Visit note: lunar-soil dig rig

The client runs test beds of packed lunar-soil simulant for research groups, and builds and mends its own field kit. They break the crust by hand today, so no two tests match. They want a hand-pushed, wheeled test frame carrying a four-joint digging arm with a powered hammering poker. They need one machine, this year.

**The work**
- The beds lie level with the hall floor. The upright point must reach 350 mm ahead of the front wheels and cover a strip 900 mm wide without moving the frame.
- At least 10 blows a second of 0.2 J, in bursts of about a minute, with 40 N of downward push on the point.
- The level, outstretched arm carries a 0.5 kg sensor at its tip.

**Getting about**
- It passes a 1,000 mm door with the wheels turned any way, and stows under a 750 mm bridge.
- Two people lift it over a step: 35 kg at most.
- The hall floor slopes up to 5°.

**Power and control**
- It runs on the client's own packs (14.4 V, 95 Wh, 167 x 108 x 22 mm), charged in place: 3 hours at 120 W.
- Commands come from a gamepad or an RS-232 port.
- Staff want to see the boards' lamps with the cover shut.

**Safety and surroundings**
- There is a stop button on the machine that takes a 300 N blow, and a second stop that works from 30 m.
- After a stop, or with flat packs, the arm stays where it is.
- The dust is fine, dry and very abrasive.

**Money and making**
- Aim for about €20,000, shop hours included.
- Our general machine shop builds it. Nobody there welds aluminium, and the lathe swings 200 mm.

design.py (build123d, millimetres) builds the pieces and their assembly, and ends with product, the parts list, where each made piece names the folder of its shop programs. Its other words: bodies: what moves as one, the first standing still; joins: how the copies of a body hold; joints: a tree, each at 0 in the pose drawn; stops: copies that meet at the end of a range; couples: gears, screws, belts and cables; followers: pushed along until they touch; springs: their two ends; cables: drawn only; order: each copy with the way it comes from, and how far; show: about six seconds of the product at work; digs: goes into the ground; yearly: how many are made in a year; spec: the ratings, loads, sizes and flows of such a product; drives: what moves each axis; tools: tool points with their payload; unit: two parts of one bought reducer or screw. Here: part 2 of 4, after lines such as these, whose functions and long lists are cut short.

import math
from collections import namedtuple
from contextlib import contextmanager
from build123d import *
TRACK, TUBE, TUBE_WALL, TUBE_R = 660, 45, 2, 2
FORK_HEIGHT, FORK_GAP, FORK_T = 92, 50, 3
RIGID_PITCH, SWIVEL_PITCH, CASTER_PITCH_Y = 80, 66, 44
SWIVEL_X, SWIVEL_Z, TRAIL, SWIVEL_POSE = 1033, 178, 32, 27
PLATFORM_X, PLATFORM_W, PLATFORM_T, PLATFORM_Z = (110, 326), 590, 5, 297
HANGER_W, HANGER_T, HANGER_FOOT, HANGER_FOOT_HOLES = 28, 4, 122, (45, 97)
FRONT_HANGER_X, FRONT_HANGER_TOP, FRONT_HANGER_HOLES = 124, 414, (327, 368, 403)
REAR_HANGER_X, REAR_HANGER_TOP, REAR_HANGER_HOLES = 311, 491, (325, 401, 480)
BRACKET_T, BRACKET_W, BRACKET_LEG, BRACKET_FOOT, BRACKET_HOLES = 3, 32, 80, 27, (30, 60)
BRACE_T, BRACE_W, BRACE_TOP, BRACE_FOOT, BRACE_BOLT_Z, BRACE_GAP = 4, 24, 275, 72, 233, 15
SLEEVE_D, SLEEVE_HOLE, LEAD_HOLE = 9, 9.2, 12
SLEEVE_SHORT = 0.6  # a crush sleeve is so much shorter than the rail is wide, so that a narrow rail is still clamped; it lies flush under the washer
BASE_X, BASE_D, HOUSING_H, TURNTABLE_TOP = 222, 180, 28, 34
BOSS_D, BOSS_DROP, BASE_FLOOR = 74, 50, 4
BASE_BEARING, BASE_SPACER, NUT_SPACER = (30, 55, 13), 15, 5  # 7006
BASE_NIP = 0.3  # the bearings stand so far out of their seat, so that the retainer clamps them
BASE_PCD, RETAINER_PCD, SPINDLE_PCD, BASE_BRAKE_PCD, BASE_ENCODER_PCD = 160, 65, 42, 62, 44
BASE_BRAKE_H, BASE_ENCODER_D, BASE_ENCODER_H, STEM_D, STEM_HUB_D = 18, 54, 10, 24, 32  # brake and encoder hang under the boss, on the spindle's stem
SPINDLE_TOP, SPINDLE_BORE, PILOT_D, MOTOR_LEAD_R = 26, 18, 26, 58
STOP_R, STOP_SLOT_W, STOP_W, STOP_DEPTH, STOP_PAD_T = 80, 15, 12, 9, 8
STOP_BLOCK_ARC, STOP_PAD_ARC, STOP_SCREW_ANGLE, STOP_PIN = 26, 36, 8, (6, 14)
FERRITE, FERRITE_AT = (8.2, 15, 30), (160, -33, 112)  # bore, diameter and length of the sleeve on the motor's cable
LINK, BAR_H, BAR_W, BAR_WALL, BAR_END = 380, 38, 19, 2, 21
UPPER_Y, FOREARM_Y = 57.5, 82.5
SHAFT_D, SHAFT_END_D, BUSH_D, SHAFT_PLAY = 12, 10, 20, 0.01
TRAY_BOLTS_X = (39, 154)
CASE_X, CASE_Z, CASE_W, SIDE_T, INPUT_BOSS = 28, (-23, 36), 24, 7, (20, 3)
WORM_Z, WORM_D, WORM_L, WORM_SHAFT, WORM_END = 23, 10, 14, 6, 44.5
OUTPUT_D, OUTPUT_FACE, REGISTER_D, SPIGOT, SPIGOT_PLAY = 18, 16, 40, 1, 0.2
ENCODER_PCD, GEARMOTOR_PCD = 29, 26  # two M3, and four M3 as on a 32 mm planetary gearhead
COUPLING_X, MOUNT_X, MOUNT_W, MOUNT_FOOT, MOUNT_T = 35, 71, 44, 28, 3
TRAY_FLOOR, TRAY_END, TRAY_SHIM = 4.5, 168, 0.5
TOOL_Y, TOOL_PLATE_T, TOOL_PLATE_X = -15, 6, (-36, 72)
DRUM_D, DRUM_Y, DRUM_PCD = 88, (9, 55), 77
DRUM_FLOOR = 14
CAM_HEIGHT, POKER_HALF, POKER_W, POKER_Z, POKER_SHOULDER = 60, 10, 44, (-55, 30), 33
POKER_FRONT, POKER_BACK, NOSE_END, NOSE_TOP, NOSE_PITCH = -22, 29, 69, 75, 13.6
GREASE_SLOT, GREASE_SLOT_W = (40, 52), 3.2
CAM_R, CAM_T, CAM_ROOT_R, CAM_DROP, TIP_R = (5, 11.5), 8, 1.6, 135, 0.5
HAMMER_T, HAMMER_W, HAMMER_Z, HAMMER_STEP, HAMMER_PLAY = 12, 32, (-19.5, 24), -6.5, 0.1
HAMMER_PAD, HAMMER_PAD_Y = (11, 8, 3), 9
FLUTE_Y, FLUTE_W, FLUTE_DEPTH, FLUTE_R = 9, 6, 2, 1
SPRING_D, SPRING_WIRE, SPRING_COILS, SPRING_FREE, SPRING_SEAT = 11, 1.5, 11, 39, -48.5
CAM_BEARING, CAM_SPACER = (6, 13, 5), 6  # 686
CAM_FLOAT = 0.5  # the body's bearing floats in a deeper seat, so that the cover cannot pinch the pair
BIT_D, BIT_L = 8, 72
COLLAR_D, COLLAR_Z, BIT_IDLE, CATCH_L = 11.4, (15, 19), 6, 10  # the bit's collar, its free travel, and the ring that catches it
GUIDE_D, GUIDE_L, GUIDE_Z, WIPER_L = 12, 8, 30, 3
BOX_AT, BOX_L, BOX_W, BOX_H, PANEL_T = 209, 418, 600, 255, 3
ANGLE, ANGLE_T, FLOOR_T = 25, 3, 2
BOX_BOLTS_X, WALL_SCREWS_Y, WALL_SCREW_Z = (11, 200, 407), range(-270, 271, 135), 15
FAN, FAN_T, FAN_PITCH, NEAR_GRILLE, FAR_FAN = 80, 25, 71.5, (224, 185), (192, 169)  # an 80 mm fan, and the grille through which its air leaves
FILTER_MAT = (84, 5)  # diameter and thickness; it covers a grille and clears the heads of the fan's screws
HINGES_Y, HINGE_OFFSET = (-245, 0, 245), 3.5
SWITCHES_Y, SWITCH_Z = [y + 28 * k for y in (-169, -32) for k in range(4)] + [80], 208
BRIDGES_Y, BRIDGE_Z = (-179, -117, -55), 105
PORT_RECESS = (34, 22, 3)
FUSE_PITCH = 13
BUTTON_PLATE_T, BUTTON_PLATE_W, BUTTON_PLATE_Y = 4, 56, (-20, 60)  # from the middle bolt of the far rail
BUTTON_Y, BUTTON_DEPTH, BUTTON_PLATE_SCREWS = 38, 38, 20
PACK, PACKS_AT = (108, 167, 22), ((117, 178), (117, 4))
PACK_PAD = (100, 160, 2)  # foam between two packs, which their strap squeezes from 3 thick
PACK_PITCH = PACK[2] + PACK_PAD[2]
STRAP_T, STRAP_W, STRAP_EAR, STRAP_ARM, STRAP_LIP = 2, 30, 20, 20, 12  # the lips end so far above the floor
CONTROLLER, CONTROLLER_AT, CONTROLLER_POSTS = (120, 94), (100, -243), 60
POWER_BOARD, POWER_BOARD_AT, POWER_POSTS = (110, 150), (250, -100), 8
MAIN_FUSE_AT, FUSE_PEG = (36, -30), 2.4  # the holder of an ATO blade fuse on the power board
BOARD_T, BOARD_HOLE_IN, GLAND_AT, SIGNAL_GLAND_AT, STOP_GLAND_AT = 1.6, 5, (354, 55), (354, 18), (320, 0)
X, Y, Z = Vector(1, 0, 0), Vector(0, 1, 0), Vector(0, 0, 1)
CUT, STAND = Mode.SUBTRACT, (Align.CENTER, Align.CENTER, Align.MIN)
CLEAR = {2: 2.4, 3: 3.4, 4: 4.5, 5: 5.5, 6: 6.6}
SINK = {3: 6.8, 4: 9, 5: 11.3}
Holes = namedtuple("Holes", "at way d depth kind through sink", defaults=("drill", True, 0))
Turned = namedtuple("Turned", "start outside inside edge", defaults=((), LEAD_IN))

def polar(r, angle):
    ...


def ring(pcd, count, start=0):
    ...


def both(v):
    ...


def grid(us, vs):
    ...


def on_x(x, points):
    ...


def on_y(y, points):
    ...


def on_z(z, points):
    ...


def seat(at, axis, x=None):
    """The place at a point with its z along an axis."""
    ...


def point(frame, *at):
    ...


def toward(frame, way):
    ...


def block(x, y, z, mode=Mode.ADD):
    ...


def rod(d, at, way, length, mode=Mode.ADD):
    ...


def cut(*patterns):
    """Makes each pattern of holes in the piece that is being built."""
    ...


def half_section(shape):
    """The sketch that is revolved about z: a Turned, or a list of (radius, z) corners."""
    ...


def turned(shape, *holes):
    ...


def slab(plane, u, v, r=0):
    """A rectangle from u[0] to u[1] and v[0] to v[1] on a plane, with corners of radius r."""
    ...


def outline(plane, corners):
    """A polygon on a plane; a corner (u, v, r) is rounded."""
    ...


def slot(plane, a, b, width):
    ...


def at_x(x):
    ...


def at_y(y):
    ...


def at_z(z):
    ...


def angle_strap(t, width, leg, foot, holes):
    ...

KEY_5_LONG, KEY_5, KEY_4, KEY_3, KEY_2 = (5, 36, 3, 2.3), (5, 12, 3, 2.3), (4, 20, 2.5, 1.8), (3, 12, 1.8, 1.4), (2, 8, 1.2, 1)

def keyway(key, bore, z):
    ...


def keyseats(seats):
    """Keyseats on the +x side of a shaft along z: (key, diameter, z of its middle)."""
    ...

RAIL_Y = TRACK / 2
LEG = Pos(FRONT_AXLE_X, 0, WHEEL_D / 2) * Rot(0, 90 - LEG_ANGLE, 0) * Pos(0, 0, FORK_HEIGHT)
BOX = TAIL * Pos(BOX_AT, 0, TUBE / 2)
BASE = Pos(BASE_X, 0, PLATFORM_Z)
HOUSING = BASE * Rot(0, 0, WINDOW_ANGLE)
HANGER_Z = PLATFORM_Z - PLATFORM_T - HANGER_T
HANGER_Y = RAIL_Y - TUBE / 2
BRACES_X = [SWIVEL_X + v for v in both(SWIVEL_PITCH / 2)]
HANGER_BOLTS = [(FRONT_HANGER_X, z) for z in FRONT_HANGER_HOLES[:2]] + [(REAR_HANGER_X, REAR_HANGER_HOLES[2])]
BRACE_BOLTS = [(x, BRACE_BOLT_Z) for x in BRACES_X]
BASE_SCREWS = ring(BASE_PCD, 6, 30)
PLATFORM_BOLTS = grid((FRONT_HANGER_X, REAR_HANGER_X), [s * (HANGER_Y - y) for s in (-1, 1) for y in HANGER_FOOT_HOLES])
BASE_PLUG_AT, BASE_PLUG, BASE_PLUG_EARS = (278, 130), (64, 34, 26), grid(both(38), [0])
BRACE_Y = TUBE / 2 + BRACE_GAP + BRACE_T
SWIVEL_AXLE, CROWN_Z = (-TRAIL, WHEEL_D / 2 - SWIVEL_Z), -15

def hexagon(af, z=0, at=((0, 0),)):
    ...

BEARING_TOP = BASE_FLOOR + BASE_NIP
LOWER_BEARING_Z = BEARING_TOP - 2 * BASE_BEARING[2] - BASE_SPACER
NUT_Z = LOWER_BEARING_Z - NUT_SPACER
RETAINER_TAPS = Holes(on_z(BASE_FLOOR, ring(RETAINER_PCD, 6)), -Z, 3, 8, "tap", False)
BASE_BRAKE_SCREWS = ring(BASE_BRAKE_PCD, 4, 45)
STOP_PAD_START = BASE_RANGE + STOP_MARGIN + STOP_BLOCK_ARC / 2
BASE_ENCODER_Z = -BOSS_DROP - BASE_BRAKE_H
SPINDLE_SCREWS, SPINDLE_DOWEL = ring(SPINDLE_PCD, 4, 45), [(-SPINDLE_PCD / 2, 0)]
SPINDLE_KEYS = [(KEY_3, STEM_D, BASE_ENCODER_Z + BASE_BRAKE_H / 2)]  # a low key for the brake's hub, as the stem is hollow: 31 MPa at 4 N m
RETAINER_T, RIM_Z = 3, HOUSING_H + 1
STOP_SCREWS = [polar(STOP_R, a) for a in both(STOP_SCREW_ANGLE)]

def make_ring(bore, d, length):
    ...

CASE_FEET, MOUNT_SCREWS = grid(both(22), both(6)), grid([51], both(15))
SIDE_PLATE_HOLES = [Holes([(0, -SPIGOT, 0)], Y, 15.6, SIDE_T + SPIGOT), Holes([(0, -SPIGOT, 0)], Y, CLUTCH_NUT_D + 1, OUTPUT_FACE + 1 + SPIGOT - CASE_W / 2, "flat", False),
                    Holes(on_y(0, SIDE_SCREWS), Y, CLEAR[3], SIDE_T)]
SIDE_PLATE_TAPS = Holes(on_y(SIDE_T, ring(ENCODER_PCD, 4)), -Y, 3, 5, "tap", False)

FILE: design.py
def make_side_plate():
    with BuildPart() as plate:
        block(both(CASE_X), (0, SIDE_T), CASE_Z)
        rod(REGISTER_D - SPIGOT_PLAY, (0, 0, 0), -Y, SPIGOT)
        cut(*SIDE_PLATE_HOLES, SIDE_PLATE_TAPS)
    return plate.part


MOUNT_AXIS = WORM_Z - CASE_Z[0]
MOUNT_TOP = MOUNT_AXIS + 17
MOUNT_HOLES = [Holes([(0, 0, MOUNT_AXIS)], Y, 12.3, MOUNT_T), Holes(on_y(0, [(u, MOUNT_AXIS + v) for u, v in ring(GEARMOTOR_PCD, 4, 45)]), Y, CLEAR[3], MOUNT_T),
               Holes(on_z(0, [(y, MOUNT_X - x) for x, y in MOUNT_SCREWS]), Z, CLEAR[4], MOUNT_T)]


def make_motor_bracket():
    return angle_strap(MOUNT_T, MOUNT_W, MOUNT_TOP, MOUNT_FOOT, MOUNT_HOLES)


# Gearmotors: the face lies on z = 0 and the shaft points to +z. Diameter and length of gearhead and can, boss, shaft, its length, its flat, tapped holes.
Gearmotor = namedtuple("Gearmotor", "head can boss shaft length flat taps")
JOINT_MOTOR = Gearmotor((32, 28), (28, 28), 12, 6, 19.5, 2.5, Holes(on_z(0, ring(GEARMOTOR_PCD, 4, 45)), -Z, 3, 6, "tap"))
POKER_MOTOR = Gearmotor((24, 33), (22, 33), 8, 4, 12, 1.5, Holes(on_z(0, ring(17, 3, 90)), -Z, 2, 4, "tap"))


def make_gear_head(m):
    return turned(Turned(-m.head[1], [(m.head[0], 0), (m.boss, 2)], [(0, -10), (m.shaft + 0.06, 2)], 0.5), m.taps)


def make_motor_can(m):
    end = -m.head[1] - m.can[1]
    return turned(Turned(end, [(m.can[0] - 1, end + 3), (m.can[0], -m.head[1] - 2), (m.can[0] - 1.5, -m.head[1])], edge=0.5))


def make_motor_shaft(m):
    with BuildPart() as shaft:
        revolve(half_section(Turned(-9.9, [(m.shaft, m.length)])), Axis.Z)
        block((m.flat, m.shaft), both(m.shaft), (4, m.length), CUT)
    return shaft.part


COUPLING_D, COUPLING_HUB, COUPLING_DISC = 19, 10, 6
COUPLING_TAP = Holes([(COUPLING_D / 2, 0, COUPLING_HUB / 2)], -X, 3, COUPLING_D / 2 - 2, "tap")


def make_coupling_hub():
    return turned(Turned(0, [(COUPLING_D, COUPLING_HUB)], [(WORM_SHAFT, COUPLING_HUB)], 0.5), COUPLING_TAP)


def make_coupling_disc():  # the hubs' tongues slide in its slots; it is drawn as a plain ring
    return make_ring(7, COUPLING_D, COUPLING_DISC)


ARM_PLUG, ELBOW_PLUG_AT, TOOL_PLUG_AT, TRAY_LEAD_HOLE = (16, 20, 11), (120, 28), (6, 0), (92, 28)
TRAY_TOP = -BAR_H / 2 - TRAY_SHIM
TRAY_Z, TRAY_RIM, TRAY_TONGUE = CASE_Z[0] - TRAY_FLOOR, (UPPER_Y - BAR_W / 2 - 1, UPPER_Y + 7), CASE_W / 2 + SIDE_T + 1


def plug_screws(at):
    return [(at[0], at[1] + y) for y in both(ARM_PLUG[1] / 2 + 4)]


TRAY_HOLES = [Holes(on_z(TRAY_TOP, grid(TRAY_BOLTS_X, both(UPPER_Y))), -Z, 4, TRAY_TOP - TRAY_Z, "tap"), Holes(on_z(CASE_Z[0], CASE_FEET), -Z, CLEAR[4], TRAY_FLOOR),
              Holes(on_z(CASE_Z[0], MOUNT_SCREWS), -Z, 4, TRAY_FLOOR, "tap"), Holes(on_z(CASE_Z[0], plug_screws(ELBOW_PLUG_AT)), -Z, 3, TRAY_FLOOR, "tap"),
              Holes(on_z(CASE_Z[0], [TRAY_LEAD_HOLE]), -Z, LEAD_HOLE, TRAY_FLOOR)]


def make_tray():
    (inner, outer), x = TRAY_RIM, TRAY_BOLTS_X[0] - 10
    side = [(-CASE_X, -TRAY_TONGUE, 3), (x, -TRAY_TONGUE, 8), (x, -outer, 3), (TRAY_END, -outer, 3)]
    with BuildPart() as tray:
        extrude(outline(at_z(TRAY_Z), side + [(u, -v, r) for u, v, r in side[::-1]]), TRAY_TOP - TRAY_Z, dir=Z)
        block((-CASE_X, TRAY_END), both(inner), (CASE_Z[0], 0), CUT)
        cut(*TRAY_HOLES)
    return tray.part


def make_tray_shim():  # its thickness is picked to fill the gap that is left once the shaft turns freely in both bushes
    with BuildPart() as shim:
        extrude(slab(Plane.XY, (TRAY_BOLTS_X[0] - 8, TRAY_BOLTS_X[1] + 8), both(TRAY_RIM[1] - UPPER_Y), 2), TRAY_SHIM, dir=Z)
        cut(Holes(on_z(0, grid(TRAY_BOLTS_X, [0])), Z, CLEAR[4], TRAY_SHIM))
    return shim.part


# ------------------------------------------------------------------ wrist and poker
POKER_SCREWS, POKER_DOWELS = grid(both(14), (-48, -32)), grid(both(14), [-40])
TOOL_PLATE_Z = CASE_Z[0] - TOOL_PLATE_T


def on_tool_plate(points):
    return on_z(TOOL_PLATE_Z, [(-CAM_HEIGHT - z, y) for y, z in points])


TOOL_PLATE_HOLES = [Holes(on_z(TOOL_PLATE_Z, CASE_FEET), Z, CLEAR[4], TOOL_PLATE_T, sink=SINK[4]), Holes(on_z(TOOL_PLATE_Z, MOUNT_SCREWS) + on_tool_plate(POKER_SCREWS), Z, 4, TOOL_PLATE_T, "tap"),
                    Holes(on_tool_plate(POKER_DOWELS), Z, 3, TOOL_PLATE_T, "ream"), Holes(on_z(TOOL_PLATE_Z, plug_screws(TOOL_PLUG_AT)), Z, 3, TOOL_PLATE_T, "tap")]


def make_tool_plate():
    with BuildPart() as plate:
        extrude(slab(at_z(TOOL_PLATE_Z), TOOL_PLATE_X, both(POKER_W / 2), 3), TOOL_PLATE_T, dir=Z)
        cut(*TOOL_PLATE_HOLES)
    return plate.part


SIDE_FACE, DRUM_SEAT, DRUM_WALL = CASE_W / 2 + SIDE_T, DRUM_Y[0] + 2, 2
DRUM_PLATE = Turned(TOOL_Y + SIDE_FACE, [(36, DRUM_Y[0]), (DRUM_D, DRUM_SEAT), (DRUM_D - 2 * DRUM_WALL - 0.4, DRUM_FLOOR)], [(17, DRUM_FLOOR)])
DRUM_SCREWS, DRUM_OUTLET, WRIST_ENCODER_TURN = ring(DRUM_PCD, 3, 90), polar(37, 232), 135
DRUM_PLATE_HOLES = [Holes(on_z(DRUM_FLOOR, ring(ENCODER_PCD, 4)), -Z, CLEAR[3], DRUM_FLOOR - DRUM_PLATE.start, sink=SINK[3]),
                    Holes(on_z(DRUM_FLOOR, ring(ENCODER_PCD, 2, WRIST_ENCODER_TURN)), -Z, 3, DRUM_FLOOR - DRUM_PLATE.start, "tap"),
                    Holes(on_z(DRUM_FLOOR, DRUM_SCREWS), -Z, 3, DRUM_FLOOR - DRUM_Y[0], "tap")]


def make_drum_plate():
    return turned(DRUM_PLATE, *DRUM_PLATE_HOLES)


def make_drum():  # keeps grit from the wrist's encoder
    top = DRUM_Y[1]
    with BuildPart() as drum:
        revolve(half_section(Turned(DRUM_SEAT, [(DRUM_D, top)], [(DRUM_D - 2 * DRUM_WALL, top - 3), (17, top)], 0.4)), Axis.Z)
        with BuildSketch(at_z(DRUM_FLOOR)):  # three screw pillars that grow out of the wall
            for u, v in DRUM_SCREWS:
                SlotCenterPoint((u * 1.1, v * 1.1), (u, v), 8.4)
            Circle(DRUM_D / 2 - 1, mode=Mode.INTERSECT)
        extrude(amount=top - 3 - DRUM_FLOOR)
        cut(Holes(on_z(DRUM_FLOOR, DRUM_SCREWS), Z, 3.6, top - DRUM_FLOOR), Holes(on_z(top, [DRUM_OUTLET]), -Z, 8, 3))
    return drum.part


SPLIT_X, CAM_SEAT = HAMMER_T / 2 + HAMMER_PLAY, CAM_T / 2 + CAM_SPACER + CAM_BEARING[2]
HAMMER_STROKE = CAM_R[1] + HAMMER_STEP
COVER_SCREWS, MOTOR_PLATE_SCREWS = grid(both(19), (-20, 22)), grid([0], both(17))
COVER_BOSS, MOTOR_PLATE_T, SET_SCREW_X = (both(14), both(21)), 3, 24
BODY_HOLES = [Holes([(-SPLIT_X, 0, 0)], -X, 10, -SPLIT_X - POKER_FRONT), Holes([(-SPLIT_X, 0, 0)], -X, CAM_BEARING[1], CAM_SEAT + CAM_FLOAT - SPLIT_X, "bore", False),
              Holes(on_x(SPLIT_X, POKER_SCREWS), -X, CLEAR[4], SPLIT_X + POKER_HALF), Holes(on_x(SPLIT_X, POKER_DOWELS), -X, 3, SPLIT_X + POKER_HALF, "ream"),
              Holes(on_x(SPLIT_X, COVER_SCREWS), -X, 3, 8, "tap", False)]
CHAMBER_END, NOSE_SCREWS = HAMMER_Z[1] + HAMMER_PAD[2], grid(both(NOSE_PITCH / 2), both(NOSE_PITCH / 2))
NOSE_HOLES = [Holes([(0, 0, NOSE_END)], -Z, GUIDE_D, NOSE_END - GUIDE_Z, "bore", False), Holes([(0, 0, GUIDE_Z)], -Z, BIT_D + 0.5, GUIDE_Z - CHAMBER_END)]
NOSE_TAPS = Holes(on_z(NOSE_END, NOSE_SCREWS), -Z, 3, 8, "tap", False)


def make_poker_body():
    (z0, z1), w, side, r = POKER_Z, POKER_W / 2, HAMMER_W / 2 + HAMMER_PLAY, 2.6
    flank = [(w, z0, 2), (w, POKER_SHOULDER, 2), (POKER_HALF, POKER_SHOULDER, 5.5), (POKER_HALF, NOSE_END)]
    nose = flank + [(-c[0], *c[1:]) for c in flank[::-1]]
    with BuildPart() as body:
        extrude(outline(Plane.YZ, nose), POKER_HALF, both=True)
        block((SPLIT_X, POKER_HALF), both(w), (z0, z1), CUT)
        extrude(slab(at_x(-POKER_HALF), both(13), (-14, 16), 2), -POKER_HALF - POKER_FRONT, dir=-X)
        # the hammer's chamber, the spring's channel and its seat
        extrude(slab(Plane.YZ, both(side), (HAMMER_Z[0] - HAMMER_STROKE - 1, CHAMBER_END), r), SPLIT_X, both=True, mode=CUT)
        block(both(SPLIT_X), both(SPRING_D / 2 + 0.4), (SPRING_SEAT, 0), CUT)
        extrude(slot(Plane.YZ, (-6, SPRING_SEAT + r), (6, SPRING_SEAT + r), 2 * r), SPLIT_X, both=True, mode=CUT)
        extrude(slot(Plane.XZ, *[(0, z) for z in GREASE_SLOT], GREASE_SLOT_W), POKER_HALF, both=True, mode=CUT)
        cut(*BODY_HOLES, *NOSE_HOLES, NOSE_TAPS)
    return body.part


CATCH_Z = GUIDE_Z + GUIDE_L + COLLAR_Z[1] - COLLAR_Z[0] + BIT_IDLE
NOSE_CAP = Turned(CATCH_Z + CATCH_L, [(GUIDE_D - 0.03, NOSE_END), (29, NOSE_TOP)], [(BIT_D, NOSE_TOP - WIPER_L), (GUIDE_D, NOSE_TOP)])  # as turned, before it is milled square
NOSE_CAP_HOLES = Holes(on_z(NOSE_TOP, NOSE_SCREWS), -Z, CLEAR[3], NOSE_TOP - NOSE_END)


def make_nose_cap():  # the bit's front guide: it holds the wiper, backs the catch ring, and comes off to change the bit
    with BuildPart() as cap:
        revolve(half_section(NOSE_CAP), Axis.Z)
        extrude(slab(Plane.XY, both(POKER_HALF), both(POKER_HALF), 1), NOSE_TOP, dir=Z, mode=Mode.INTERSECT)
        cut(NOSE_CAP_HOLES)
    return cap.part


def make_hammer_pad():
    with BuildPart() as pad:
        Box(*HAMMER_PAD, align=STAND)
    return pad.part


def make_slot_plug():  # shuts a slot through which the guides are greased
    ends = [(x, 0) for x in both((GREASE_SLOT[1] - GREASE_SLOT[0]) / 2)]
    with BuildPart() as plug:
        extrude(slot(Plane.XY, *ends, GREASE_SLOT_W + 0.3), 3.5, dir=-Z)
        extrude(slot(Plane.XY, *ends, GREASE_SLOT_W + 1.2), 0.5, dir=Z)
    return plug.part


def make_key_plug():
    return turned(Turned(-2.8, [(KEY_HOLE.d + 0.3, 0), (KEY_HOLE.d + 1.2, 0.5)], edge=0.2))


COVER_INNER_HOLES = [Holes([(SPLIT_X, 0, 0)], X, 11, CAM_SEAT + 2 - SPLIT_X), Holes([(SPLIT_X, 0, 0)], X, CAM_BEARING[1], CAM_SEAT - SPLIT_X, "bore", False),
                     Holes(on_x(SPLIT_X, POKER_SCREWS), X, CLEAR[4], POKER_HALF - SPLIT_X), Holes(on_x(SPLIT_X, POKER_DOWELS), X, 3, POKER_HALF - SPLIT_X, "ream"),
                     Holes(on_x(SPLIT_X, COVER_SCREWS), X, CLEAR[3], POKER_HALF - SPLIT_X)]
COVER_OUTER_HOLES = [Holes([(POKER_BACK, 0, 0)], -X, 22, POKER_BACK - CAM_SEAT - 2, "flat", False), Holes(on_x(POKER_BACK, MOTOR_PLATE_SCREWS), -X, 3, 8, "tap", False)]
KEY_HOLE = Holes([(SET_SCREW_X, COVER_BOSS[0][0], 0)], Y, 5, 4)


def make_poker_cover():
    with BuildPart() as cover:
        extrude(slab(at_x(SPLIT_X), both(POKER_W / 2), (POKER_Z[0], POKER_Z[1] - 0.2), 2), POKER_HALF - SPLIT_X, dir=X)
        extrude(slab(at_x(POKER_HALF), *COVER_BOSS, 2), POKER_BACK - POKER_HALF, dir=X)
        cut(*COVER_INNER_HOLES, *COVER_OUTER_HOLES, KEY_HOLE)
    return cover.part


MOTOR_PLATE_HOLES = [Holes([(0, 0, 0)], Z, POKER_MOTOR.boss + 0.2, MOTOR_PLATE_T), Holes(on_z(0, MOTOR_PLATE_SCREWS), Z, CLEAR[3], MOTOR_PLATE_T),
                     Holes(POKER_MOTOR.taps.at, Z, CLEAR[2], MOTOR_PLATE_T)]


def make_motor_plate():
    with BuildPart() as plate:
        extrude(slab(Plane.XY, COVER_BOSS[0], both(22), 2), MOTOR_PLATE_T, dir=Z)
        cut(*MOTOR_PLATE_HOLES)
    return plate.part


def cam_point(angle):
    """A point of a lobe, which rises evenly over half a turn from its root at CAM_DROP."""
    return polar(CAM_R[0] + (CAM_R[1] - CAM_R[0]) * (CAM_DROP - angle) / 180, angle)


def make_cam():
    centre = CAM_R[0] + CAM_ROOT_R
    undercut = math.degrees(math.acos(CAM_ROOT_R / (CAM_R[1] - centre)))
    with BuildPart() as cam:
        with BuildSketch(at_z(-CAM_T / 2)) as lobes:
            with BuildLine():
                for way in (1, -1):
                    for angle in range(CAM_DROP, CAM_DROP - 180, -30):
                        ThreePointArc(*[Vector(cam_point(angle - step)) * way for step in (0, 15, 30)])
                    root = [(Vector(polar(centre, CAM_DROP)) + Vector(polar(CAM_ROOT_R, CAM_DROP + a))) * way for a in (180, 90 + undercut / 2, undercut)]
                    ThreePointArc(*root)
                    Line(root[-1], Vector(polar(CAM_R[1], CAM_DROP)) * way)
            make_face()
            fillet([lobes.vertices().sort_by_distance(Vector(polar(CAM_R[1], CAM_DROP)) * way)[0] for way in (1, -1)], TIP_R)
        extrude(amount=CAM_T)
        cut(CAM_BORE)
        keyway(KEY_2, CAM_BEARING[0], both(CAM_T))
    return cam.part


CAM_BORE = Holes([(0, 0, CAM_T / 2)], -Z, CAM_BEARING[0], CAM_T, "ream")
HAMMER_LIFT = max(cam_point(angle)[1] for angle in range(45, 91)) + HAMMER_STEP


def make_hammer():
    w, top, deep = CAM_R[1] + 1, CAM_R[1] + HAMMER_STROKE + 1, -CAM_R[1] - 2.5
    with BuildPart() as hammer:
        extrude(slab(Plane.YZ, both(HAMMER_W / 2), HAMMER_Z, 3), HAMMER_T / 2, both=True)
        window = [(-w, HAMMER_STEP, 2.6), (0, HAMMER_STEP, TIP_R), (0, deep, 2.6), (w, deep, 2.6), (w, top, 2.6), (-w, top, 2.6)]
        extrude(outline(Plane.YZ, window), HAMMER_T / 2, both=True, mode=CUT)
        for side, y in grid((-1, 1), both(FLUTE_Y)):  # four flutes from end to end let the air pass the hammer
            across = (side * (HAMMER_T / 2 - FLUTE_DEPTH), side * HAMMER_T)
            extrude(slab(at_z(HAMMER_Z[0]), across, (y - FLUTE_W / 2, y + FLUTE_W / 2), FLUTE_R), HAMMER_Z[1] - HAMMER_Z[0], dir=Z, mode=CUT)
    return hammer.part


SPRING_FITTED = HAMMER_Z[0] - HAMMER_LIFT - SPRING_SEAT
CAM_SHAFT = Turned(0.3 - CAM_SEAT, [(CAM_BEARING[0] - SHAFT_PLAY, CAM_SEAT), (8, CAM_SEAT + 1), (10, POKER_BACK - 1)], edge=0.2)
CAM_KEYS = [(KEY_2, CAM_BEARING[0], 0)]
CAM_SHAFT_HOLES = [Holes([(0, 0, CAM_SHAFT.start)], Z, 3, 7, "tap", False), Holes([(0, 0, POKER_BACK - 1)], -Z, POKER_MOTOR.shaft, 8.5, "ream", False),
                   Holes([(5, 0, SET_SCREW_X)], -X, 3, 4, "tap")]
CAM_SPACER_RING = Turned(0, [(8, CAM_SPACER)], [(CAM_BEARING[0] + 0.1, CAM_SPACER)], 0.15)
GUIDE = Turned(0, [(GUIDE_D + 0.04, GUIDE_L)], [(BIT_D, GUIDE_L)], 0.5)
BIT_R, BIT_POINT, COLLAR_FILLET = (BIT_D - 0.06) / 2, 10, 0.8
BIT_PROFILE = [(BIT_R - 0.8, 0), (BIT_R, 0.8), (BIT_R, COLLAR_Z[0]), *[(COLLAR_D / 2, z) for z in COLLAR_Z], (BIT_R, COLLAR_Z[1]), (BIT_R, BIT_L - BIT_POINT), (0.5, BIT_L)]


def make_hammer_spring():
    return turned(Turned(0, [(SPRING_D, SPRING_FITTED)], [(SPRING_D - 2 * SPRING_WIRE, SPRING_FITTED)], 0))


def make_cam_shaft():
    with BuildPart() as shaft:
        revolve(half_section(CAM_SHAFT), Axis.Z)
        keyseats(CAM_KEYS)
        cut(*CAM_SHAFT_HOLES)
    return shaft.part


def make_cam_spacer():
    return turned(CAM_SPACER_RING)


def make_bit_guide():
    return turned(GUIDE)


def make_bit():
    roots = [(BIT_R, z) for z in COLLAR_Z]
    with BuildPart() as bit:
        revolve(outline(Plane.XZ, [(0, 0), *[(*c, COLLAR_FILLET) if c in roots else c for c in BIT_PROFILE], (0, BIT_L)]), Axis.Z)
    return bit.part


# ------------------------------------------------------------------ avionics box
FLOOR_Z, FLOOR_W = ANGLE_T + FLOOR_T, TRACK + TUBE
ANGLE_HOLES = [Holes(on_z(ANGLE_T, grid([BOX_BOLTS_X[0] + ANGLE_T], both(RAIL_Y))), -Z, CLEAR[6], ANGLE_T), Holes(on_x(0, grid(WALL_SCREWS_Y, [WALL_SCREW_Z])), X, CLEAR[4], ANGLE_T)]

# Bought units that are screwed to the floor: place, body, the screws' size, and their places on its 3 mm flange
Unit = namedtuple("Unit", "at size screw holes")
UNITS = {
    "Base amplifier": Unit((238, 195), (76, 110, 25), 4, grid([0], both(60))),
    "Shoulder driver": Unit((226, 72), (55, 60, 27), 3, grid([0], both(35))),
    "Converter 24 V": Unit((330, 192), (80, 105, 30), 4, grid([0], both(58))),
    "Fuse block": Unit((337, 103), (56, 40, 30), 4, grid(both(33), [0])),
    "Converter 12 V": Unit((262, -240), (70, 64, 28), 4, grid(both(40), [0])),
    "Shunt regulator": Unit((110, -140), (70, 50, 25), 4, grid(both(40), [0])),
    "Contactor": Unit((185, -222), (36, 40, 48), 4, grid([0], both(26))),
    "Stop receiver": Unit((372, -240), (60, 46, 30), 3, grid([0], both(28))),
    "Terminal strip": Unit((284, 58), (22, 96, 18), 4, grid([0], both(54))),
    "Command port": Unit((360, -326), (52, 42, 36), 3, grid(both(31), [0])),
}
DUCT_W, DUCT_H, DUCT_PITCH, LONG_DUCT, SHORT_DUCT, DUCT_SCREW_IN = 25, 55, 16, 384, 256, 40
DUCTS = [("Long duct", LONG_DUCT, Pos(26.5, 72, FLOOR_Z) * Rot(0, 0, 90)), ("Long duct", LONG_DUCT, Pos(206, 281, FLOOR_Z)), ("Short duct", SHORT_DUCT, Pos(391.5, 134, FLOOR_Z) * Rot(0, 0, 90))]
STRAP_SCREW = PACK[0] / 2 + STRAP_T + STRAP_EAR - 7


def board_holes(size, at=(0, 0)):
    """A post at each corner; the power board has a fifth between its pack plugs."""
    xs, ys = ([at[k] + v for v in both(size[k] / 2 - BOARD_HOLE_IN)] for k in (0, 1))
    return grid(xs, ys) + [(xs[0], at[1] + 14)] * (size == POWER_BOARD)


def unit_screws(unit):
    return [(unit.at[0] + x, unit.at[1] + y) for x, y in unit.holes]


DUCT_SCREWS = [tuple(point(at, x, 0, 0))[:2] for _, length, at in DUCTS for x in both(length / 2 - DUCT_SCREW_IN)]
STRAP_SCREWS = [(x + v, y) for x, y in PACKS_AT for v in both(STRAP_SCREW)]
BUTTON_PLATE_AT, BUTTON_PLATE_HOLES = (BOX_BOLTS_X[1], RAIL_Y), grid(both(BUTTON_PLATE_SCREWS), [0])
BUTTON_SCREWS = [(BUTTON_PLATE_AT[0] + x, BUTTON_PLATE_AT[1] + y) for x, y in BUTTON_PLATE_HOLES]
CLINCH = {3: (4.2, 6.3, 1.5), 4: (5.4, 7.9, 2)}  # self-clinching nuts: shank, body, height
FLOOR_NUTS = {size: Holes(on_z(ANGLE_T, extra + [p for u in UNITS.values() if u.screw == size for p in unit_screws(u)]), Z, CLINCH[size][0], FLOOR_T)
              for size, extra in ((3, board_holes(CONTROLLER, CONTROLLER_AT) + board_holes(POWER_BOARD, POWER_BOARD_AT)), (4, DUCT_SCREWS + STRAP_SCREWS + BUTTON_SCREWS))}


def box_angle(holes):
    with BuildPart() as angle:
        corners = [(0, 0), (ANGLE, 0), (ANGLE, ANGLE_T), (ANGLE_T, ANGLE_T), (ANGLE_T, ANGLE), (0, ANGLE)]
        extrude(outline(Plane.XZ, corners), FLOOR_W / 2, both=True)
        cut(*holes)
    return angle.part


def make_front_angle():
    return box_angle(ANGLE_HOLES[:1])


def make_rear_angle():
    return box_angle(ANGLE_HOLES)


def make_floor_shim():
    with BuildPart() as shim:
        extrude(slab(Plane.XY, both(15), both(15), 3), ANGLE_T, dir=Z)
        cut(Holes([(0, 0, 0)], Z, CLEAR[6], ANGLE_T))
    return shim.part


def make_box_floor():
    with BuildPart() as floor:
        extrude(slab(at_z(ANGLE_T), (0, BOX_L), both(FLOOR_W / 2), 2), FLOOR_T, dir=Z)
        cut(Holes(on_z(FLOOR_Z, grid(BOX_BOLTS_X, both(RAIL_Y))), -Z, CLEAR[6], FLOOR_T), Holes(on_z(FLOOR_Z, [GLAND_AT, SIGNAL_GLAND_AT, STOP_GLAND_AT]), -Z, 20.5, FLOOR_T), *FLOOR_NUTS.values())
    return floor.part


def make_button_plate():  # holds the stop button face up beside the box, and leads a blow into the far rail: 300 N give 46 MPa
    with BuildPart() as plate:
        extrude(slab(Plane.XY, both(BUTTON_PLATE_W / 2), BUTTON_PLATE_Y, 8), BUTTON_PLATE_T, dir=Z)
        cut(Holes([(0, 0, 0)], Z, CLEAR[6], BUTTON_PLATE_T), Holes(on_z(0, BUTTON_PLATE_HOLES), Z, CLEAR[4], BUTTON_PLATE_T), Holes([(0, BUTTON_Y, 0)], Z, 22.3, BUTTON_PLATE_T))
    return plate.part


# The walls are drawn flat, with y upward as in the box
BRIDGE_SCREWS, SWITCH_HOLE, PORT_HOLE = [(y, BRIDGE_Z + z) for y in BRIDGES_Y for z in both(31)], (12.9, 19.2), (UNITS["Command port"].at[0] - 45, 30)  # the cut-out of a 19 x 13 rocker switch


def end_wall(rear):
    with BuildPart() as wall:
        block(both(BOX_W / 2), (FLOOR_Z, BOX_H), (0, PANEL_T))
        if rear:
            cut(Holes(on_z(0, grid(WALL_SCREWS_Y, [WALL_SCREW_Z]) + BRIDGE_SCREWS), Z, CLEAR[4], PANEL_T))
            with Locations(*grid(SWITCHES_Y, [SWITCH_Z])):
                Box(*SWITCH_HOLE, PANEL_T, align=STAND, mode=CUT)
    return wall.part

def side_wall(grille, holes=()):
    x, y = grille
    with BuildPart() as wall:
        block((PANEL_T, BOX_L - PANEL_T), (FLOOR_Z, BOX_H), (0, PANEL_T))
        for v in range(-30, 31, 10):  # a grille that keeps fingers out
            half = round(math.sqrt(36 ** 2 - v ** 2)) - 4
            extrude(slot(Plane.XY, (x - half, y + v), (x + half, y + v), 6), PANEL_T, dir=Z, mode=CUT)
        cut(*holes)
    return wall.part


FAN_SCREWS = grid(both(FAN_PITCH / 2), both(FAN_PITCH / 2))


def make_front_wall():
    return end_wall(False)


def make_rear_wall():
    return end_wall(True)


def make_near_wall():
    return side_wall(NEAR_GRILLE, [Holes(on_z(0, [PORT_HOLE]), Z, 8, PANEL_T)])


def make_far_wall():
    return side_wall(FAR_FAN, [Holes(on_z(0, [(FAR_FAN[0] + u, FAR_FAN[1] + v) for u, v in FAN_SCREWS]), Z, CLEAR[4], PANEL_T)])


def make_lid():
    with BuildPart() as lid:
        extrude(slab(Plane.XY, (0, BOX_L), both(BOX_W / 2), 2), PANEL_T, dir=Z)
    return lid.part


def make_hinge_leaf():
    """The leaf on the rear wall with its pin, about the hinge's axis."""
    with BuildPart() as leaf:
        block((-HINGE_OFFSET, -0.5), both(22), (-26, -4.3))
        for y in (-22, 8):
            rod(7, (0, y, 0), Y, 14)
            block((-3, -0.5), (y, y + 14), (-4.3, 0))
        rod(3, (0, -8, 0), Y, 16)
    return leaf.part


def make_hinge_flap():
    """The leaf on the lid."""
    with BuildPart() as flap:
        block((-26, -4.3), both(22), (-HINGE_OFFSET, -0.5))
        rod(7, (0, -7.8, 0), Y, 15.6)
        block((-4.3, 0), both(7.8), (-3, -0.5))
        rod(3.2, (0, -8, 0), Y, 16, CUT)
    return flap.part


def make_fan_frame():
    with BuildPart() as frame:
        extrude(slab(Plane.XY, both(FAN / 2), both(FAN / 2), 4), FAN_T, dir=Z)
        cut(Holes([(0, 0, 0)], Z, FAN - 4, FAN_T), Holes(on_z(0, FAN_SCREWS), Z, CLEAR[4], FAN_T))
        rod(30, (0, 0, 0), Z, 3)
        with Locations(Rot(0, 0, 45), Rot(0, 0, -45)):
            Box(FAN - 2, 3, 3, align=STAND)
        rod(8, (0, 0, 3), Z, 16)
    return frame.part


def make_impeller():
    with BuildPart() as impeller:
        revolve(half_section(Turned(3.3, [(30, FAN_T - 2)], [(8.1, 19.2), (0, FAN_T - 2)], 0)), Axis.Z)
        with Locations(*[Rot(0, 0, 360 * k / 7) * Pos(24, 0, 13) * Rot(45, 0, 0) for k in range(7)]):
            Box(23, 18, 1.2)
    return impeller.part


def make_filter_mat():
    return turned(Turned(0, [FILTER_MAT]))


def make_duct(length):
    with BuildPart() as duct:
        block(both(length / 2), both(DUCT_W / 2), (0, DUCT_H))
        block(both(length / 2), both(DUCT_W / 2 - 1.5), (2, DUCT_H), CUT)
        with Locations((0, 0, 12)), GridLocations(DUCT_PITCH, 1, length // DUCT_PITCH - 1, 1):
            Box(7, DUCT_W, DUCT_H, align=STAND, mode=CUT)
        cut(Holes(on_z(0, grid(both(length / 2 - DUCT_SCREW_IN), [0])), Z, CLEAR[4], 2))
    return duct.part


def make_unit(size, screw, holes, fins=0):
    """A bought case on a flange, with cooling ribs if it has any."""
    xs, ys = ([size[k] / 2] + [abs(p[k]) + 5 for p in holes] for k in (0, 1))
    with BuildPart() as unit:
        extrude(slab(Plane.XY, both(max(xs)), both(max(ys)), 2), 3, dir=Z)
        extrude(slab(Plane.XY, both(size[0] / 2), both(size[1] / 2), 2), size[2], dir=Z)
        if fins:
            with Locations((0, 0, size[2] - 4)), GridLocations(1, 8, 1, fins):
                Box(size[0], 4, 4, align=STAND, mode=CUT)
        cut(Holes(on_z(0, holes), Z, CLEAR[screw], 3))
    return unit.part


def make_fuse_block():  # the heads of its four blade fuses stand out of the top
    _, size, screw, holes = UNITS["Fuse block"]
    with BuildPart() as holder:
        add(make_unit(size, screw, holes))
        with Locations((0, 0, size[2])), GridLocations(FUSE_PITCH, 1, 4, 1):
            Box(5, 19, 4, align=STAND)
    return holder.part


def make_command_port():  # its sockets lie in a recess
    _, size, screw, holes = UNITS["Command port"]
    w, h, deep = PORT_RECESS
    with BuildPart() as port:
        add(make_unit(size, screw, holes))
        extrude(slab(at_y(-size[1] / 2), both(w / 2), [size[2] / 2 + v for v in both(h / 2)], 2), deep, dir=Y, mode=CUT)
    return port.part


def make_bridge():
    with BuildPart() as bridge:
        add(make_unit((54, 52, 22), 4, grid([0], both(31))))
        extrude(slab(at_z(22), both(20), both(20), 4), 10, dir=Z)
        revolve(slab(Plane.XZ, (10, 18.5), (24, 32)), Axis.Z, mode=CUT)
        rod(6, on_z(22, grid(both(23.5), both(12))), Z, 4)
    return bridge.part


def make_pack():
    with BuildPart() as pack:
        extrude(slab(Plane.XY, both(PACK[0] / 2), both(PACK[1] / 2), 4), PACK[2], dir=Z)
        fillet(pack.edges().filter_by(Plane.XY), 2.5)
    return pack.part


def make_pack_pad():
    with BuildPart() as pad:
        Box(*PACK_PAD, align=STAND)
    return pad.part


STRAP_INSIDE = (PACK[0] / 2 + 0.2, PACK[1] / 2 + 0.2)
STRAP_HOLES = Holes(on_z(0, grid(both(STRAP_SCREW), [0])), Z, CLEAR[4], STRAP_T)


def pack_strap(packs):  # a cross: a hat over a stack of packs, and a lip at each of their ends
    def symmetric(plane, top, under):
        return outline(plane, top + [(-c[0], *c[1:]) for c in (under + top)[::-1]] + under)

    t, (w, v), h = STRAP_T, STRAP_INSIDE, packs * PACK_PITCH - PACK_PAD[2]
    with BuildPart() as strap:
        extrude(symmetric(Plane.XZ, [(w + t + STRAP_EAR, t), (w + t, t, t), (w + t, h + t, 2 * t)], [(w, h, t), (w, 0, 2 * t), (w + t + STRAP_EAR, 0)]), STRAP_W / 2, both=True)
        extrude(symmetric(Plane.YZ, [(v + t, STRAP_LIP), (v + t, h + t, 2 * t)], [(v, h, t), (v, STRAP_LIP)]), STRAP_ARM / 2, both=True)
        cut(STRAP_HOLES)
    return strap.part


def make_battery_strap():
    return pack_strap(2)


def make_tall_strap():
    return pack_strap(3)


def board(size, *holes):
    with BuildPart() as plate:
        extrude(slab(Plane.XY, both(size[0] / 2), both(size[1] / 2)), BOARD_T, dir=Z)
        cut(Holes(on_z(0, board_holes(size)), Z, 3.2, BOARD_T), *holes)
    return plate.part


def make_controller_board():
    return board(CONTROLLER)


def make_power_board():
    return board(POWER_BOARD, Holes(on_z(0, [MAIN_FUSE_AT]), Z, FUSE_PEG, BOARD_T))


def make_post(length):
    with BuildPart() as post:
        extrude(hexagon(5.5), length, dir=Z)
        rod(3, (0, 0, 0), -Z, 5)
        rod(3, (0, 0, length), -Z, 6.5, CUT)
    return post.part


def make_stop_button():
    return turned(Turned(-BUTTON_DEPTH, [(21, -14), (22, 0), (30, 3), (18, 9), (32, 20)], edge=1))


def make_thin_nut(thread, af, height):
    with BuildPart() as nut:
        extrude(hexagon(af), height, dir=Z)
        rod(thread, (0, 0, 0), Z, height, CUT)
    return nut.part


def make_gland(cable_d):
    with BuildPart() as gland:
        revolve(half_section(Turned(-9, [(20, 0), (22, 10), (24, 26)], edge=1)), Axis.Z)
        extrude(hexagon(24), 4, dir=Z)
        rod(cable_d + 0.2, (0, 0, -9), Z, 35, CUT)
    return gland.part


def make_rocker():
    with BuildPart() as switch:
        block(both(9.5), both(6.35), (-11, 0))
        for x in both(3.5):
            block((x - 0.4, x + 0.4), both(2.4), (-17, -11))
        block(both(10.5), both(7.5), (0, 2))
        extrude(outline(Plane.XZ, [(-8.3, 2), (8.3, 2), (8.3, 5), (-8.3, 3)]), 5, both=True)
        for x in (-1, 1):  # the barbs behind the panel
            extrude(outline(Plane.XZ, [(9.4 * x, -PANEL_T), (10.1 * x, -PANEL_T), (9.4 * x, -8)]), 2, both=True)
    return switch.part


def clip_axis(d):
    return d / 2 + 2.2


def make_clip(d):
    """For a cable of diameter d that runs along x."""
    with BuildPart() as clip:
        block(both(d / 2 + 4.5), both(d / 2 + 4.5), (0, 2))
        rod(d + 4, (-4, 0, clip_axis(d)), X, 8)
        rod(d + 0.4, (-10, 0, clip_axis(d)), X, 20, CUT)
    return clip.part


def make_lead_bush():
    return turned(Turned(-TRAY_FLOOR, [(LEAD_HOLE + 0.3, 0), (LEAD_HOLE + 4, 1.5)], [(LEAD_HOLE - 3, 1.5)], 0.4))


# ------------------------------------------------------------------ standard parts
def screw(standard, d, length):
    head, high = {"ISO4762": {2: (3.8, 2), 3: (5.5, 3), 4: (7, 4), 5: (8.5, 5), 6: (10, 6)}, "ISO7380": {3: (5.7, 1.65), 4: (7.6, 2.2), 6: (10.5, 3.3)},
                  "ISO10642": {3: (6.72, 1.86), 4: (8.96, 2.48), 5: (11.2, 3.1)}, "ISO4017": {6: (10, 4), 8: (13, 5.3)}, "ISO4026": {3: (3, 0)}}[standard][d]
    r, h, tip = d / 2, head / 2, 0.12 * d
    top = {"ISO4762": [(r, 0), (h, 0), (h, 0.9 * high), (0.9 * h, high), (0, high)], "ISO7380": [(r, 0), (h, 0), (h, 0.15 * high), (0.9 * h, 0.4 * high), (0.4 * h, high), (0, high)],
           "ISO10642": [(r, -high), (h, 0), (0, 0)]}.get(standard, [(r, 0), (0, 0)])
    with BuildPart() as part:
        revolve(half_section([(0, -length), (r - tip, -length), (r, tip - length), *top]), Axis.Z)
        if standard == "ISO4017":
            extrude(hexagon(head), high, dir=Z)
        else:
            extrude(hexagon(d * {"ISO4762": 0.8, "ISO4026": 0.5}.get(standard, 0.62), top[-1][1]), 0.45 * d, dir=-Z, mode=CUT)
    return part.part


def lock_nut(d):
    af, height, collar = {4: (7, 3.2, 5), 6: (10, 5.2, 7), 8: (13, 6.8, 9.2)}[d]
    with BuildPart() as nut:
        extrude(hexagon(af), height, dir=Z)
        rod(0.9 * af, (0, 0, 0), Z, collar)
        rod(d, (0, 0, 0), Z, collar, CUT)
    return nut.part


def clinch_nut(d):
    shank, body, height = CLINCH[d]
    return turned(Turned(-0.9, [(shank, 0), (body, height)], [(d, height)], 0))


def washer(bore, d, t):
    return turned(Turned(0, [(d, t)], [(bore, t)], 0))


def dowel(d, length):
    return turned(Turned(0, [(d, length)], edge=0.1 * d))


def key(size):
    w, length = size[:2]
    with BuildPart() as part:
        extrude(slot(Plane.XY, ((w - length) / 2, 0), ((length - w) / 2, 0), w), w, dir=Z)
    return part.part


def bearing_ring(size, outer):  # sealed and greased for life; balls and seals are left out
    bore, d, width = size
    middle = round(bore + 0.32 * (d - bore), 1)
    return turned(Turned(0, [(d if outer else middle, width)], [(middle + 0.6 if outer else bore, width)]))


# ------------------------------------------------------------------ assembly: each copy with its place, its body and its step
# On base, arm and poker, every screw that has no lock nut, the set screws and the spindle's nut go in with medium thread locker.
AT, BODIES, JOINS, STANDARD, ORDER = {}, {"frame": []}, [], {}, [[]]
SCREW_NAMES = {"ISO4762": "Cap screw", "ISO7380": "Button screw", "ISO10642": "Sunk screw", "ISO4017": "Hex bolt", "ISO4026": "Set screw"}
CAP, BUTTON, SUNK, HEX, SET = SCREW_NAMES
SIDES = (-1, 1)


def place(name, body, at):
    AT.setdefault(name, []).append(at)
    BODIES.setdefault(body, []).append(copy := f"{name}-{len(AT[name])}")
    return copy


def step(names, way, travel):
    ORDER[-1].append({"put": names, **({"from": [round(v, 5) for v in way], "travel": travel} if ORDER[-1] else {})})


def put(name, body, places, travel=0, way=None):
    """Copies of one piece. Each comes from way, or along its own z."""
    ways, names = {}, []
    for at in places if isinstance(places, list) else [places]:
        names.append(place(name, body, at))
        ways.setdefault(tuple(round(v, 5) + 0.0 for v in way or toward(at, Z)), []).append(names[-1])
    for along, some in ways.items():
        step(some, along, travel)
    return names if isinstance(places, list) else names[0]


def put_unit(parts, way, travel):
    """The parts of a bought unit, (name, body, place), go in together."""
    names = [place(*part) for part in parts]
    step(names, way, travel)
    return names


@contextmanager
def group(name, way, travel):
    """What is put inside is built aside, and then comes from way."""
    ORDER.append([])
    yield
    steps = ORDER.pop()
    ORDER[0].append({"group": name, "steps": steps})
    step(["@" + name], way, travel)


def seats(frame, points, axis):
    return [frame * seat(p, axis) for p in points]


def screws(standard, d, length, body, places):
    name = f"{SCREW_NAMES[standard]} M{d}x{length}"
    STANDARD[name] = {"bought": f"{standard} M{d}x{length}", "finish": "blackened steel" if standard in (CAP, SET) else "zinc steel"}
    return put(name, body, places, length + 2)


def nuts(d, body, places, travel=25, way=None):
    STANDARD[f"Lock nut M{d}"] = {"bought": f"ISO10511 M{d}"}
    return put(f"Lock nut M{d}", body, places, travel, way)


def bearing(name, housing, shaft, at, travel, way=None):
    return put_unit([(f"{name} outer", housing, at), (f"{name} inner", shaft, at)], way or toward(at, Z), travel)


def keys(shaft, body, seats_):
    for size, d, z in seats_:
        put(f"Key {size[0]}x{size[1]}", body, shaft * seat((d / 2 - size[2], 0, z), X, Z), 5)


def join(a, b, how):
    JOINS.append([a, b, how])


def wheel(name, fork_body, axle):
    put_unit([("Rim", name, axle * seat((0, 0, 0), Y)), ("Tyre", name, axle * seat((0, 0, 0), Y))], toward(axle, -Z), 110)
    screws(HEX, 8, 70, fork_body, seats(axle, [(0, -FORK_GAP / 2 - FORK_T, 0)], -Y))
    nuts(8, fork_body, seats(axle, [(0, FORK_GAP / 2 + FORK_T, 0)], Y))


def build_frame():
    put("Platform", "frame", Pos(0, 0, PLATFORM_Z))
    for name, x in (("Front hanger", FRONT_HANGER_X), ("Rear hanger", REAR_HANGER_X)):
        put(name, "frame", [Pos(x, s * HANGER_Y, HANGER_Z) * Rot(0, 0, 90 + 90 * s) for s in SIDES], 210, -Z)
    screws(HEX, 6, 20, "frame", seats(Pos(), on_z(PLATFORM_Z, PLATFORM_BOLTS), Z))
    nuts(6, "frame", seats(Pos(), on_z(HANGER_Z, PLATFORM_BOLTS), -Z))
    for s, side in zip(SIDES, ("near", "far")):
        rail, out = Pos(0, s * RAIL_Y, 0), Y * s
        leg, swivel = rail * LEG, rail * Pos(SWIVEL_X, 0, SWIVEL_Z)
        put("Rail", "frame", rail, 50, out)
        put("Crush sleeve", "frame", seats(rail, on_y(s * (SLEEVE_SHORT - TUBE / 2), HANGER_BOLTS + BRACE_BOLTS), out) + seats(leg, [(TUBE / 2, 0, z) for z in BRACKET_HOLES], -X)
            + seats(rail * BOX, [(x, 0, -TUBE) for x in BOX_BOLTS_X], Z), 50)
        screws(HEX, 6, 70, "frame", seats(rail, on_y(-s * (TUBE / 2 + HANGER_T), HANGER_BOLTS), -out))
        put("Washer M6", "frame", seats(rail, on_y(s * TUBE / 2, HANGER_BOLTS), out), 25)
        nuts(6, "frame", seats(rail, on_y(s * (TUBE / 2 + 1.6), HANGER_BOLTS), out))
        for v in SIDES:
            put("Leg bracket", "frame", leg * Pos(v * TUBE / 2, 0, 0) * Rot(0, 0, -90 * v), 30, toward(leg, X * v))
        screws(HEX, 6, 60, "frame", seats(leg, [(-TUBE / 2 - BRACKET_T, 0, z) for z in BRACKET_HOLES], -X))
        nuts(6, "frame", seats(leg, [(TUBE / 2 + BRACKET_T, 0, z) for z in BRACKET_HOLES], X))
        put("Rigid fork", "frame", leg, 30, toward(leg, -Z))
        corners = grid(both(RIGID_PITCH / 2), both(CASTER_PITCH_Y / 2))
        screws(CAP, 6, 16, "frame", seats(leg, on_z(BRACKET_T, corners), Z))
        nuts(6, "frame", seats(leg, on_z(-FORK_T, corners), -Z))
        wheel(f"{side} front wheel", "frame", leg * Pos(0, 0, -FORK_HEIGHT))
        with group(f"{side} swivel caster", -Z, 120):
            fork, corners = swivel * Rot(0, 0, SWIVEL_POSE), grid(both(SWIVEL_PITCH / 2), both(CASTER_PITCH_Y / 2))
            put_unit([("Swivel plate", "frame", swivel), ("Swivel fork", f"{side} fork", fork)], Z, 0)
            wheel(f"{side} rear wheel", f"{side} fork", fork * Pos(SWIVEL_AXLE[0], 0, SWIVEL_AXLE[1]))
            put("Caster brace", "frame", [rail * Pos(x, -s * BRACE_Y, SWIVEL_Z) * Rot(0, 0, 90 - 90 * s) for x in BRACES_X], 20)
            for v in SIDES:
                nuts(6, "frame", seats(swivel, on_z(-FORK_T, [c for c in corners if c[0] * v > 0]), -Z), 25, X * v)
            screws(CAP, 6, 16, "frame", seats(swivel, on_z(BRACE_T, corners), Z))
        put("Brace spacer", "frame", seats(rail, on_y(-s * TUBE / 2, BRACE_BOLTS), -out), 60, Z)
        put("Washer M6", "frame", seats(rail, on_y(s * TUBE / 2, BRACE_BOLTS), out), 10)
        screws(HEX, 6, 80, "frame", seats(rail, on_y(s * (TUBE / 2 + 1.6), BRACE_BOLTS), out))
        nuts(6, "frame", seats(rail, on_y(-s * BRACE_Y, BRACE_BOLTS), -out))


SHOULDER_ENCODER_H, LINK_ENCODER_H = 8, 9


def build_base():
    with group("base", Z, 90):
        housing = put("Base housing", "frame", HOUSING)
        bearing("Bearing 7006", "frame", "turret", BASE * Pos(0, 0, LOWER_BEARING_Z), 70)
        put("Outer spacer", "frame", BASE * Pos(0, 0, LOWER_BEARING_Z + BASE_BEARING[2]), 60)
        put("Inner spacer", "turret", BASE * Pos(0, 0, LOWER_BEARING_Z + BASE_BEARING[2]), 60)
        bearing("Bearing 7006", "frame", "turret", BASE * Pos(0, 0, BEARING_TOP - BASE_BEARING[2]), 45)
        put("Retainer", "frame", HOUSING * Pos(0, 0, BEARING_TOP), 30)
        screws(CAP, 3, 10, "frame", seats(HOUSING * Pos(0, 0, BASE_NIP + RETAINER_T), RETAINER_TAPS.at, Z))
        put("Spindle", "turret", BASE, 115)
        put("Nut spacer", "turret", BASE * seat((0, 0, LOWER_BEARING_Z), -Z), 46)
        put("Spindle nut", "turret", BASE * seat((0, 0, NUT_Z), -Z), 42)  # clamps the two bearings, back to back
        join(put("Dowel 4x10", "turret", BASE * Pos(*SPINDLE_DOWEL[0], SPINDLE_TOP - 5), 15), "Spindle-1", "press")
        join(put("Base stator", "frame", HOUSING, 35), housing, "glue")
        for copy in put("Stop pad", "frame", [BASE * Pos(0, 0, HOUSING_H - STOP_DEPTH) * Rot(0, 0, a) for a in both(STOP_PAD_START + STOP_PAD_ARC / 2)], 12):
            join(copy, housing, "glue")
        with group("turntable", Z, 35):
            table = put("Turntable", "turret", BASE)
            join(put("Base rotor", "turret", BASE, 20, -Z), table, "glue")
            join(put("Stop pin", "turret", BASE * Pos(STOP_R, 0, TURNTABLE_TOP - STOP_PIN[1]), 18), table, "press")
            put("Stop block", "turret", BASE, 25, -Z)
            screws(SUNK, 5, 12, "turret", seats(BASE, on_z(TURNTABLE_TOP, STOP_SCREWS), Z))
        screws(SUNK, 5, 16, "turret", seats(BASE, on_z(TURNTABLE_TOP, SPINDLE_SCREWS), Z))
        brake, encoder = (HOUSING * seat((0, 0, z), -Z, Y) for z in (-BOSS_DROP, BASE_ENCODER_Z))
        keys(BASE, "turret", SPINDLE_KEYS)
        put_unit([("Base brake", "frame", brake), ("Base brake hub", "turret", BASE)], -Z, 32)
        screws(CAP, 3, 25, "frame", seats(brake, on_z(BASE_BRAKE_H, BASE_BRAKE_SCREWS), Z))
        join(put_unit([("Base encoder", "frame", encoder), ("Base encoder ring", "turret", encoder)], -Z, 15)[1], "Spindle-1", "glue")
        screws(CAP, 3, 14, "frame", seats(encoder, on_z(BASE_ENCODER_H, ring(BASE_ENCODER_PCD, 2)), Z))
        join(put("Window plug", "frame", HOUSING, 12, toward(HOUSING, X)), housing, "press")
    screws(CAP, 6, 16, "frame", seats(HOUSING, on_z(-PLATFORM_T, BASE_SCREWS), -Z))
    put("Ferrite sleeve", "frame", Pos(FERRITE_AT), 20, -X)
    join(put("Lead bush", "frame", HOUSING * seat((MOTOR_LEAD_R, 0, -PLATFORM_T), -Z), 8), "Platform-1", "press")
    plug = seat((*BASE_PLUG_AT, PLATFORM_Z - PLATFORM_T), -Z, X)
    put("Base plug", "frame", plug, 20)
    screws(BUTTON, 4, 8, "frame", seats(plug, on_z(3, BASE_PLUG_EARS), Z))
